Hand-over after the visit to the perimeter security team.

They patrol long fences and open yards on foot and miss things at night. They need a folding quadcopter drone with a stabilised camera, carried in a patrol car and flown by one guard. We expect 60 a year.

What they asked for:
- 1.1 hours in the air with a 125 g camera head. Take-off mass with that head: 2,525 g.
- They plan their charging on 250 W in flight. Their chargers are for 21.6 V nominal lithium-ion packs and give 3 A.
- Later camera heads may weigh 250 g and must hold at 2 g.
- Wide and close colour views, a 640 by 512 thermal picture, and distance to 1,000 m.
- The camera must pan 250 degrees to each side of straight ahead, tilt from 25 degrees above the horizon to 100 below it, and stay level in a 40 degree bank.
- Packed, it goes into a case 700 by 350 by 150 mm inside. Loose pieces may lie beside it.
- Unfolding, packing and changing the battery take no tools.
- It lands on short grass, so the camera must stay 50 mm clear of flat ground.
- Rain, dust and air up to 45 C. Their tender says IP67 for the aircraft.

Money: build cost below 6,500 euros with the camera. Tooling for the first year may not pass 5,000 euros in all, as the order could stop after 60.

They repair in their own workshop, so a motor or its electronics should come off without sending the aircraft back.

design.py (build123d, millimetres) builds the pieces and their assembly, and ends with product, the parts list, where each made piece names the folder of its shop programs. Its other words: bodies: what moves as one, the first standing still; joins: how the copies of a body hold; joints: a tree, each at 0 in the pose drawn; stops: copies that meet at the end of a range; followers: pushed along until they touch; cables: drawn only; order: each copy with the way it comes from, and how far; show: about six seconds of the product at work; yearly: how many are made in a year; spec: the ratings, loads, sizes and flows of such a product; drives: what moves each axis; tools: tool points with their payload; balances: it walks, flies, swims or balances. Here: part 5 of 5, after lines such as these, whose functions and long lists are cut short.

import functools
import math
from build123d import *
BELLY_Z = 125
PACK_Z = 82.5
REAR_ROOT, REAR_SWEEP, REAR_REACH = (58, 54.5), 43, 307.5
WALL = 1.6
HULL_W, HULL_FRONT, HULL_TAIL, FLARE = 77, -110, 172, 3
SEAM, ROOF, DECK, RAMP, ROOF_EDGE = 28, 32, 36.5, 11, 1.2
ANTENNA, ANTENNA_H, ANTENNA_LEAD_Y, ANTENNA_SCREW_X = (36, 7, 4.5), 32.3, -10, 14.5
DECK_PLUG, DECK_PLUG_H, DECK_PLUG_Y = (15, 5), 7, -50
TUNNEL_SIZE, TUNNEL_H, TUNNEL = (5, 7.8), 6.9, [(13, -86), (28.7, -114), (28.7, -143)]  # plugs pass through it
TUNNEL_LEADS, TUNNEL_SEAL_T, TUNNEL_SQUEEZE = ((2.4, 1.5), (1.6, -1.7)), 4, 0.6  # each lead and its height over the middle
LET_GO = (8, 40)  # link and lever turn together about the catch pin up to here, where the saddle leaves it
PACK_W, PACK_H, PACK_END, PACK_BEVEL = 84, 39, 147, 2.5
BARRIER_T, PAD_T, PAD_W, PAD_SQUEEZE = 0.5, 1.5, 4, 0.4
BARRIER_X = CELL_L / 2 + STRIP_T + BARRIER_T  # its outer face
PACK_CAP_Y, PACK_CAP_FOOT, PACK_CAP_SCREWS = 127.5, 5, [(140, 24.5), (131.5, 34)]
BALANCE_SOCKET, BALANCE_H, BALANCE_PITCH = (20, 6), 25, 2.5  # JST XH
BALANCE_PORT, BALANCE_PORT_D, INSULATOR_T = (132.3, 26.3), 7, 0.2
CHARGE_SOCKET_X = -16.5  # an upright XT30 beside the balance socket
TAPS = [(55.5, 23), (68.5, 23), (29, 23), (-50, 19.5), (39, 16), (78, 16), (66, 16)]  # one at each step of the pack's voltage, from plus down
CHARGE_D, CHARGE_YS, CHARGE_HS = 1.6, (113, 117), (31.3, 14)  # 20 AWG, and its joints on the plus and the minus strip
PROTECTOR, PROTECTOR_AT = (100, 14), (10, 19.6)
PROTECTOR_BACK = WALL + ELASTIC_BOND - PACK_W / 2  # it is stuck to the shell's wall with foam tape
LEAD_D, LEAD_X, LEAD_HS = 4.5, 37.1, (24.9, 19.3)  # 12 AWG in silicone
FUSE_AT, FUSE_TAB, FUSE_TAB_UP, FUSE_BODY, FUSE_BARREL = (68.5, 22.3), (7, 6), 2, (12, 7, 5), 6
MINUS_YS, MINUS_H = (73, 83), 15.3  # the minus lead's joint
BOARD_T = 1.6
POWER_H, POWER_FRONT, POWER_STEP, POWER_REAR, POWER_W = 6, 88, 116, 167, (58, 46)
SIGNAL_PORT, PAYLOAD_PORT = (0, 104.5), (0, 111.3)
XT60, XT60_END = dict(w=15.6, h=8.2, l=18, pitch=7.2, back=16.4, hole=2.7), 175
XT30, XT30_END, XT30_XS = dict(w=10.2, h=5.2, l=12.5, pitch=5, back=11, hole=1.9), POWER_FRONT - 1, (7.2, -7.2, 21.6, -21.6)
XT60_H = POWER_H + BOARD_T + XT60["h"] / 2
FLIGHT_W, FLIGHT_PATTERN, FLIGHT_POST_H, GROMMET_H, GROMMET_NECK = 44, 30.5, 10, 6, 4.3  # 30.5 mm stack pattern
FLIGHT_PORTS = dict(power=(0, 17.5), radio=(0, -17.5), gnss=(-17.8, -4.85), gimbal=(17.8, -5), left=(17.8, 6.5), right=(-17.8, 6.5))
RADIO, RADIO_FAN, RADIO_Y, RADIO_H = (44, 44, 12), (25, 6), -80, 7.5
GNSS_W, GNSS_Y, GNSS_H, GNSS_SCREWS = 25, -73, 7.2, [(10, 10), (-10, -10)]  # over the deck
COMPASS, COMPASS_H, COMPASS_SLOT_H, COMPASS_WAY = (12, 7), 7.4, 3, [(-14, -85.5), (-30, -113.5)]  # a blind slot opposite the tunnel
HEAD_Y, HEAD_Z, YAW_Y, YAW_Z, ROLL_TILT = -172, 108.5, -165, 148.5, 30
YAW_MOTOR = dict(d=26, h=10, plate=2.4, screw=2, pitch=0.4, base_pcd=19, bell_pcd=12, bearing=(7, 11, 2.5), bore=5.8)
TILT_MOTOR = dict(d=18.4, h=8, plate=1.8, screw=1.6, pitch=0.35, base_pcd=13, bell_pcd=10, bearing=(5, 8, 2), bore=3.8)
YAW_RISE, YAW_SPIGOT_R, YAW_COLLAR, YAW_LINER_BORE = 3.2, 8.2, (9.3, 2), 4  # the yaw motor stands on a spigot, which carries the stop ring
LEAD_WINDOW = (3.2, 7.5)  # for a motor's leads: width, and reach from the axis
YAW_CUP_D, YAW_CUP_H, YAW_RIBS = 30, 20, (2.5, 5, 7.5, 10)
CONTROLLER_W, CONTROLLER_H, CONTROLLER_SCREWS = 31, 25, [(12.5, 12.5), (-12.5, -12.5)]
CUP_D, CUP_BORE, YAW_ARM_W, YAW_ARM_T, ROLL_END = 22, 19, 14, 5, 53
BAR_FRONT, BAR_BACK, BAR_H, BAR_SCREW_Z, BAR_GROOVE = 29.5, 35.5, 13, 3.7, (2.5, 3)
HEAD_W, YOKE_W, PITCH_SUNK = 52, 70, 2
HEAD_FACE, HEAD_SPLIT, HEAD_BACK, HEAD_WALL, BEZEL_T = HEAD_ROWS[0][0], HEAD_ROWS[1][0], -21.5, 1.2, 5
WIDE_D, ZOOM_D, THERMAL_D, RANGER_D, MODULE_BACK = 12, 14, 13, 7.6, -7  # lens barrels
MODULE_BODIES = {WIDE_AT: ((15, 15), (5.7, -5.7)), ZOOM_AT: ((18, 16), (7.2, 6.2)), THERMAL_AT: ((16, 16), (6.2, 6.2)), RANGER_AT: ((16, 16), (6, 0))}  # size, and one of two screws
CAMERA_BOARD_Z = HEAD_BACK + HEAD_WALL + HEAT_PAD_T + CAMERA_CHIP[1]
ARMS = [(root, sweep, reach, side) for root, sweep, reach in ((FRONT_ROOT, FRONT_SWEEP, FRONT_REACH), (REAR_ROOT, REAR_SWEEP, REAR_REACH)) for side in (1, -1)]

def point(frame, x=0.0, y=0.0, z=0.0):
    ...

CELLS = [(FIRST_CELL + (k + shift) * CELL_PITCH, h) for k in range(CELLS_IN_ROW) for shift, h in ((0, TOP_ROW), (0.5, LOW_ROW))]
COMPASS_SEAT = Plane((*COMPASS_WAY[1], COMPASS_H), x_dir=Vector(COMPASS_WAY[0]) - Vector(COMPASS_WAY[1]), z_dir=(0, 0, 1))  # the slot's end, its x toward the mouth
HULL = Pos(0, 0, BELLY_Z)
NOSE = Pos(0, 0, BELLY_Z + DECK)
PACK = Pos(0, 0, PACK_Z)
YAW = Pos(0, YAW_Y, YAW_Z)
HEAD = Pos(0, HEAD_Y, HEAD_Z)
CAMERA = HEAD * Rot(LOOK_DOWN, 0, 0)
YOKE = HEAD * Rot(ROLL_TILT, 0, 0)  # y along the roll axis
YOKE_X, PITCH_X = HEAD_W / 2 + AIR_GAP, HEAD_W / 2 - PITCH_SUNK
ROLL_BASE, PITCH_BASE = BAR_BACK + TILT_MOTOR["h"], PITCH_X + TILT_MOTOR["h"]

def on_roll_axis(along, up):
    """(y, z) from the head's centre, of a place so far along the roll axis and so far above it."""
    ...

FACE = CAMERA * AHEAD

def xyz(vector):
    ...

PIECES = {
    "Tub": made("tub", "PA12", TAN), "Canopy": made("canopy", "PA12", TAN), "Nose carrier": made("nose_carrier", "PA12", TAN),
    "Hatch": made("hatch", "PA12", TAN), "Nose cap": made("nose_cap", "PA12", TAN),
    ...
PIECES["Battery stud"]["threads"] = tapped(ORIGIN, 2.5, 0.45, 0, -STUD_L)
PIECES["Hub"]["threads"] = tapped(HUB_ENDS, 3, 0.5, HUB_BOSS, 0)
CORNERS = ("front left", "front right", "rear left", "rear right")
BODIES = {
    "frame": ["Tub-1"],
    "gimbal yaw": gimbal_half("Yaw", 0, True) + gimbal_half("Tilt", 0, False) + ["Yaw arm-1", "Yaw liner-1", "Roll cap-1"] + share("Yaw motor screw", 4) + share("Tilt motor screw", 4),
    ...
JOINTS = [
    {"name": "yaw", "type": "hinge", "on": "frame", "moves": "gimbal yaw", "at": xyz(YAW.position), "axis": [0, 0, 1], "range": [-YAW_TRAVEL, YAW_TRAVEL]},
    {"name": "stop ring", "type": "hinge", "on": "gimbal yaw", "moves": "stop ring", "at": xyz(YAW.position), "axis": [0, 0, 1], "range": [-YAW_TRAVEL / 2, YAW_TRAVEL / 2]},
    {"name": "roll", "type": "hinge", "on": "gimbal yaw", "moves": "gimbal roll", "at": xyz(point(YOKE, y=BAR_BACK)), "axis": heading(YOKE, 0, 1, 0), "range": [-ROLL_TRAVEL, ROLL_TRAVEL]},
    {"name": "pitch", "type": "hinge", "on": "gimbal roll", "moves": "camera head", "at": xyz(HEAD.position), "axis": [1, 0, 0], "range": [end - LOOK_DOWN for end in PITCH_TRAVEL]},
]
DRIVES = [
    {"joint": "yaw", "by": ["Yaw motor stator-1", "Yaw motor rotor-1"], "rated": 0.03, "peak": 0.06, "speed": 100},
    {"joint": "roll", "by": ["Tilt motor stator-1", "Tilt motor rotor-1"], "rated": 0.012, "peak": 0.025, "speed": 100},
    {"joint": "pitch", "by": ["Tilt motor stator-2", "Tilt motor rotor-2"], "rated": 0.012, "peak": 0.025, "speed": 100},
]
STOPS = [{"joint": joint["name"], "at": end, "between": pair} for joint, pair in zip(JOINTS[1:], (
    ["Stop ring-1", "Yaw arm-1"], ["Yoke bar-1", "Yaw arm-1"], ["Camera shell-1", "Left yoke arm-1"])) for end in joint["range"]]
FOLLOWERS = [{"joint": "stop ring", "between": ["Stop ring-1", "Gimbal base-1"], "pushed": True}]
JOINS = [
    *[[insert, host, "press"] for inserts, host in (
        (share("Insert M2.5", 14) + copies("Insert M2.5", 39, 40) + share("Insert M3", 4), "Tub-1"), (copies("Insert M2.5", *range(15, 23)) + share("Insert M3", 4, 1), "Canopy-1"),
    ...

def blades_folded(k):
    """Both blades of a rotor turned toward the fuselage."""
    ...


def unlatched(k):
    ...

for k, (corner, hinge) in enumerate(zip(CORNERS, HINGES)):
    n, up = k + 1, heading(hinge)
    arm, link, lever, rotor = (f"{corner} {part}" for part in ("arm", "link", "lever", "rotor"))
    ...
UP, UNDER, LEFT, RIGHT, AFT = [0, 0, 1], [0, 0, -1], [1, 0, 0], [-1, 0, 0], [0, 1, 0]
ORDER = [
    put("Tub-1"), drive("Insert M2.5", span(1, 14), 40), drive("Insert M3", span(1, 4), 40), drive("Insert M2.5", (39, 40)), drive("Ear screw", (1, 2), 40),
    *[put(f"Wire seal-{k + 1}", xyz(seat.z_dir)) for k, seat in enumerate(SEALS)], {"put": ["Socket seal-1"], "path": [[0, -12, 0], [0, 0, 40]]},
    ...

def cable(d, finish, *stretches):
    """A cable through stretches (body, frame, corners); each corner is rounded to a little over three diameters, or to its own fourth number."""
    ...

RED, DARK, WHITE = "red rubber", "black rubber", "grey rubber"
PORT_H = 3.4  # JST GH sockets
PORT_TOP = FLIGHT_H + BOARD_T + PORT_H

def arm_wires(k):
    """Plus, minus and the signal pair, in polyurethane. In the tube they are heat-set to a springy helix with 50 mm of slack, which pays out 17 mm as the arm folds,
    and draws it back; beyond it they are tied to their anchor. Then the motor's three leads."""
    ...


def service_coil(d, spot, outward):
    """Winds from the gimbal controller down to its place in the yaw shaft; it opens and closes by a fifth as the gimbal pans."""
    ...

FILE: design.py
def gimbal_wire(d, finish, x, v, goal):
    """From the coil down the hollow shafts to the roll motor, the pitch motor or the camera; x and v are its place in the bundle."""
    axis, level, turn = YAW_Y - HEAD_Y + v, YAW_Z - HEAD_Z - 3.6 + v, ROLL_END - 4 + v
    knee = on_roll_axis(turn, (level - turn * math.sin(math.radians(ROLL_TILT))) / math.cos(math.radians(ROLL_TILT)))
    way = [("frame", YAW, [(x, v, YAW_MOTOR["h"])]), ("gimbal yaw", HEAD, [(x, axis, level), (x, *knee)])]
    side, groove, outer = (1 if goal == "pitch" else -1), BAR_FRONT + 1.4, YOKE_W / 2 - 2.6
    to_yoke = [("gimbal yaw", YOKE, [(x, turn, 0)]), ("gimbal roll", YOKE, [(x, groove, 0), (side * (YOKE_X + 3.3), groove, 0)])]
    way += {"roll": [("gimbal yaw", YOKE, [(x, turn, LEAD_WINDOW[1] - 2), (x, ROLL_BASE, LEAD_WINDOW[1] - 2)])],
            "pitch": to_yoke + [("gimbal roll", YOKE, [(PITCH_BASE - 1, 16, 0), (PITCH_BASE - 1, TILT_MOTOR["d"] / 2, 0)])],
            "camera": to_yoke + [("gimbal roll", YOKE, [(-outer, 18, 0), (-outer, 0, 0)]), ("camera head", CAMERA, [(-18, 0, 0), (-18, -CAMERA_BOARD_Z - 1, 0)])]}[goal]
    wire = cable(d, finish, *way)
    return {**wire, "through": service_coil(d, (x, v), goal == "pitch") + wire["through"]}


def gimbal_wires():
    """A seven-core lead for each motor, with three phases and the encoder's four wires, and the camera's bundle. Their slim plugs pass the shafts end on."""
    floor = YAW_RISE + YAW_MOTOR["h"]
    return [
        gimbal_wire(1, DARK, -0.6, 0, "camera"), gimbal_wire(1.2, DARK, 0.6, 0, "pitch"), gimbal_wire(1.2, DARK, 0, 1.05, "roll"),
        cable(1.2, DARK, ("frame", YAW, [(0, 12.2, floor), (0, 12.2, floor + 1.5), (0, 14.4, YAW_CUP_H), (0, 14.4, CONTROLLER_H)])),
        *[cable(0.3, "orange plastic", ("camera head", FACE, [(*spot, MODULE_BACK), (*spot, CAMERA_BOARD_Z + 1)])) for spot in MODULE_BODIES],
    ]


PROTECTOR_YS = [PROTECTOR_AT[0] + end * PROTECTOR[0] / 2 for end in (-1, 1)]
PROTECTOR_X = PROTECTOR_BACK + 1


def in_port(back, up):
    """A wire's place in the port through holders and cap."""
    return BALANCE_PORT[0] + back, BALANCE_PORT[1] + up


def to_protector(y, height, lane):
    """From the port's right end, forward to the protection board."""
    x = PROTECTOR_X + 0.4
    return [(x, y, height), (x, CELLS[-2][0], lane), (x, PROTECTOR_YS[1], lane)]


def balance_lead(step):
    """Senses only. From a tap to the protection board; those of the left side pass under and behind the leads, and cross through the cap."""
    (y, height), side, lane = TAPS[step], (-1 if step % 2 else 1), step // 2
    if side < 0:
        end = min(max(y, PROTECTOR_YS[0]), PROTECTOR_YS[1])
        way = [(PROTECTOR_X, y, height)] + [(PROTECTOR_X, end, height)] * (end != y)
    else:
        (across, up), (port_y, port_h) = divmod(lane, 2), in_port(0.85 * lane - 2.9, 0.2)
        out, back, low = PACK_W / 2 - WALL - 0.6 - 0.85 * across, BARRIER_X + 1.3 - 0.85 * across, MINUS_H + 0.85 * (1 - up)
        way = [(out, y, height), (out, MINUS_YS[0], low), (out, CHARGE_YS[1], low), (back, PACK_CAP_Y - 3, low), (back, port_y, low), (back, port_y, port_h)] + to_protector(port_y, port_h, 22.2 - 0.85 * lane)
    return cable(0.8, WHITE, ("frame", PACK, [(side * (BARRIER_X - BARRIER_T), y, height)] + way))


def charge_leads():
    """The charge current has a pair of its own from the terminal strips to the protection board, and another from there to the charge socket."""
    (plus_h, minus_h), strip, back = CHARGE_HS, BARRIER_X - BARRIER_T + CHARGE_D / 2, BARRIER_X + CHARGE_D / 2 + 0.05
    plus, minus = in_port(-0.5, 2.3), in_port(1.7, 1.4)
    leads = [(RED, [(strip, CHARGE_YS[0], plus_h), (back, CHARGE_YS[1] + 2, plus_h), (back + 1.5, *plus)] + to_protector(*plus, 25.6)),
             (DARK, [(strip, CHARGE_YS[0], minus_h), (back, CHARGE_YS[1] + 2, minus_h), (back, minus[0], minus_h), (back, *minus)] + to_protector(*minus, 23.8))]
    for finish, pole, (y, height), lane in ((RED, 1, in_port(2.3, -0.5), 17.4), (DARK, -1, in_port(1.2, -2.1), 15.6)):
        leads.append((finish, [(CHARGE_SOCKET_X, PACK_END - 7, BALANCE_H + pole * XT30["pitch"] / 2), (CHARGE_SOCKET_X, y, height)] + to_protector(y, height, lane)))
    return [cable(CHARGE_D, finish, ("frame", PACK, way)) for finish, way in leads]


def to_deck(x):
    """Up into the deck's socket."""
    return [(x, DECK_PLUG_Y + 16, DECK - 15), (x, DECK_PLUG_Y, DECK - 15), (x, DECK_PLUG_Y, DECK - DECK_PLUG_H)]


def to_gimbal(d, rise, finish):
    """From the deck's plug, under the satellite receiver and along the tunnel to the gimbal controller."""
    (mouth, bend, (x, end)), z, low, socket = TUNNEL, TUNNEL_H + rise, 5 + 0.6 * rise, YAW_Z + CONTROLLER_H + 2.3 - BELLY_Z - DECK
    return cable(d, finish, ("frame", NOSE, [(3, DECK_PLUG_Y - DECK_PLUG[1] / 2, low), (3, DECK_PLUG_Y - 8, low), (*mouth, low), (*bend, z), (x, end, z), (x - 0.8, end - 9, socket),
                                             (x - 2, YAW_Y - rise, socket), (CONTROLLER_W / 2 - 0.5, YAW_Y - rise, socket)]))


def from_port(name, rise=9):
    return [(*FLIGHT_PORTS[name], PORT_TOP), (*FLIGHT_PORTS[name], PORT_TOP + rise)]


def pack_wires():
    """Plus runs from the fuse to the plug, and minus beside it from its strip; then the protection board's thermistor, and its seven sensing cores, in one jacket, to the balance socket."""
    (plus_h, minus_h), (fuse_y, fuse_h), cores, top = LEAD_HS, FUSE_AT, in_port(-1, -1.8), BELLY_Z - PACK_Z + XT60_H
    barrel, strip = fuse_y + FUSE_TAB[0] / 2 + FUSE_BODY[0] + FUSE_BARREL, BARRIER_X - BARRIER_T

    def to_plug(height, pole, bow):
        pin = pole * XT60["pitch"] / 2
        return [(LEAD_X, barrel + 16, height), (LEAD_X, bow, height), (pin, bow, top), (pin, XT60_END + 1.4 * XT60["h"], top)]

    return [cable(d, finish, ("frame", PACK, way)) for d, finish, way in (
        (LEAD_D, RED, [(LEAD_X, barrel, fuse_h), (LEAD_X, barrel + 3, fuse_h)] + to_plug(plus_h, 1, 204)),
        (LEAD_D, DARK, [(strip + LEAD_D / 2, y, MINUS_H) for y in MINUS_YS] + [(LEAD_X - 1.2, barrel + 3, MINUS_H + 1.5)] + to_plug(minus_h, -1, 209)),
        (0.8, DARK, [(PROTECTOR_X, *TAPS[2]), (-strip, *TAPS[2])]),
        (2, WHITE, [(0, PACK_END - 7, BALANCE_H), (0, *cores)] + to_protector(*cores, 13.6)))]

# Rails
#   21.6 V (25.2 V full), 12 A in hover: cells > 70 A fuse on the plus strip > 12 AWG leads > XT60 > shunt on the power board > four XT30 > 18 AWG pair in each arm
#     > XT30 > speed controller, 15 A peak > keyed plug and three leads, 18 A peak > motor: 6.6 N at 3000 rpm, 20 N at 5200. The flight board holds the sum to 52 A, which is 13 A a cell.
#   12 V, 1 A: first fuse and converter on the power board > six-way lead, with current and voltage signals > flight board > radio, 0.4 A.
#   12 V, 3 A: second fuse and converter > 22 AWG pair > deck connector > gimbal controller > motors, 2.6 A peak, and camera head, 0.3 A.
#   5 V, 0.3 A, and 3.3 V, 0.15 A: converters on the flight board, fed by both 12 V rails through a diode each, so that a short in gimbal or radio leaves it running
#     > satellite receiver and compass; processor, inertial sensor and barometer.
#   25.2 V, 3 A of charge: XT30 in the pack's cap > 20 AWG pair > fuse and switch on the protection board > 20 AWG pair > the two terminal strips.
# Signals
#   Flight board > a jacketed pair, DShot and its return > two-way JST GH on each speed controller; serial leads to radio, satellite receiver and gimbal controller;
#   I2C through the receiver to the compass. Radio > two antennas, and Ethernet to the gimbal.
#   The flight board's JST GH sockets differ in their ways, so that no lead fits one of another pin-out: gimbal 3, speed controllers 4, radio 5, supply 6, receiver 7.
#   All that goes to the nose passes the deck connector, so the nose comes off by its four screws.
#   Gimbal controller > a lead to each motor and its encoder, and a micro-coaxial bundle to the camera board > a flexible circuit to each camera and the rangefinder.
#   Protection board > seven taps, which carry only its balancing current, and a thermistor. That board switches only the charge, and can't cut the supply in flight;
#   the flight board lands the aircraft at 3.2 V a cell.
#   The rotors have no brake or encoder. The transmitter's stop switch disarms all four speed controllers; pulling the XT60 cuts everything.
CABLES = [
    *pack_wires(), *charge_leads(), *[balance_lead(step) for step in range(len(TAPS))],
    *[wire for k in range(4) for wire in arm_wires(k)],
    cable(2.4, WHITE, ("frame", HULL, from_port("power", 10) + [(*SIGNAL_PORT, PORT_TOP + 8), (*SIGNAL_PORT, POWER_H + BOARD_T + PORT_H)])),
    cable(2, WHITE, ("frame", HULL, from_port("radio", 8) + [(0, -36, PORT_TOP + 4), (0, -46, RADIO_H + 5), (0, RADIO_Y + 20, RADIO_H + 5)])),
    cable(1.6, WHITE, ("frame", HULL, from_port("gnss") + to_deck(-5.5))),
    cable(1.6, WHITE, ("frame", NOSE, [(-5.5, DECK_PLUG_Y - DECK_PLUG[1] / 2, GNSS_H - 1.2), (-5.5, GNSS_Y + 10, GNSS_H - 1.2)])),
    cable(1.2, WHITE, ("frame", NOSE * COMPASS_SEAT.location, [(COMPASS[0] - 1, 0, 1.7), (math.dist(*COMPASS_WAY), 0, 1.7)]),
          ("frame", NOSE, [(COMPASS_WAY[0][0], GNSS_Y - 6, COMPASS_H + 1.7), (2 - GNSS_W / 2, GNSS_Y - 2, GNSS_H + 1.6)])),
    cable(1.4, WHITE, ("frame", HULL, from_port("gimbal") + to_deck(5.5))),
    cable(2.2, RED, ("frame", HULL, [(*PAYLOAD_PORT, POWER_H + BOARD_T + PORT_H), (*PAYLOAD_PORT, DECK - 15), (7, POWER_FRONT + 12, DECK - 15), (7, -FLIGHT_W / 2, DECK - 15)] + to_deck(2.6))),
    cable(1.6, "blue rubber", ("frame", HULL, [(-2.4, RADIO_Y + 20, RADIO_H + 6), (-2.4, DECK_PLUG_Y, RADIO_H + 6), (-2.4, DECK_PLUG_Y, DECK - DECK_PLUG_H)])),
    to_gimbal(*TUNNEL_LEADS[0], WHITE), to_gimbal(*TUNNEL_LEADS[1], "blue rubber"),
    *[cable(1.2, DARK, ("frame", HULL, [(side * 13, RADIO_Y + 20, RADIO_H + 5), (side * 13, -48, RADIO_H + 5), (side * 13, -40, ANTENNA_H - 2), (side * 22, ANTENNA_LEAD_Y, ANTENNA_H),
                                        (side * (HULL_W / 2 - FLARE * ANTENNA_H / DECK), ANTENNA_LEAD_Y, ANTENNA_H)])) for side in (1, -1)],
    *gimbal_wires(),
]

SPIN = dict(zip((f"{corner} rotor" for corner in CORNERS), (-1, 1, 1, -1)))


def flying(turns, seconds, **gimbal):
    return {"move": {**{rotor: way * 360 * turns for rotor, way in SPIN.items()}, **gimbal}, "seconds": seconds, "steady": True}


def packing(seconds, moves):
    return {"move": {joint: angle for k in range(4) for joint, angle in moves(k).items()}, "seconds": seconds}


SHOW = [
    flying(2, 0.8, yaw=-60, pitch=25), flying(5, 1.2, yaw=70, pitch=45, roll=15), flying(7, 0.8, yaw=0, pitch=83, roll=-20), flying(8, 0.6, yaw=0, pitch=0, roll=0),
    packing(0.8, lambda k: {**blades_folded(k), f"{CORNERS[k]} link": LET_GO[0], f"{CORNERS[k]} lever": LET_GO[1]}), packing(0.4, unlatched),
    packing(0.7, lambda k: {f"{CORNERS[k]} fold": 90 - REAR_SWEEP if k > 1 else 40}),
    packing(1, lambda k: {f"{CORNERS[k]} fold": 90 - ARMS[k][1]}),
]

product = {
    "name": "Folding long-endurance surveillance quadcopter",
    "yearly": 60,
    "pieces": PIECES,
    "bodies": BODIES,
    "joins": JOINS,
    "joints": JOINTS,
    "stops": STOPS,
    "followers": FOLLOWERS,
    "drives": DRIVES,
    "tools": [{"on": "Nose carrier-1", "at": xyz(point(NOSE, y=YAW_Y)), "payload_kg": 0.25},  # the heaviest gimbal that it takes
              {"on": "Camera bezel-1", "at": xyz(point(FACE, z=HEAD_FACE)), "payload_kg": 0}],  # the head carries only its own cameras
    "balances": True,
    "cables": CABLES,
    "order": ORDER,
    "show": SHOW,
    "spec": {
        "grams": 2525,  # 2.4 kg ready to fly, and 125 g of gimbal
        "volts": 21.6, "watts": 250, "run_hours": 1.1,
        "ip": 67,
        "loads": [{"on": f"Motor base-{n}", "newtons": 20, "way": UP} for n in (1, 3)] + [{"on": "Gimbal base-1", "newtons": 5, "way": UNDER}],  # full thrust, and 250 g of payload at 2 g
    },
}
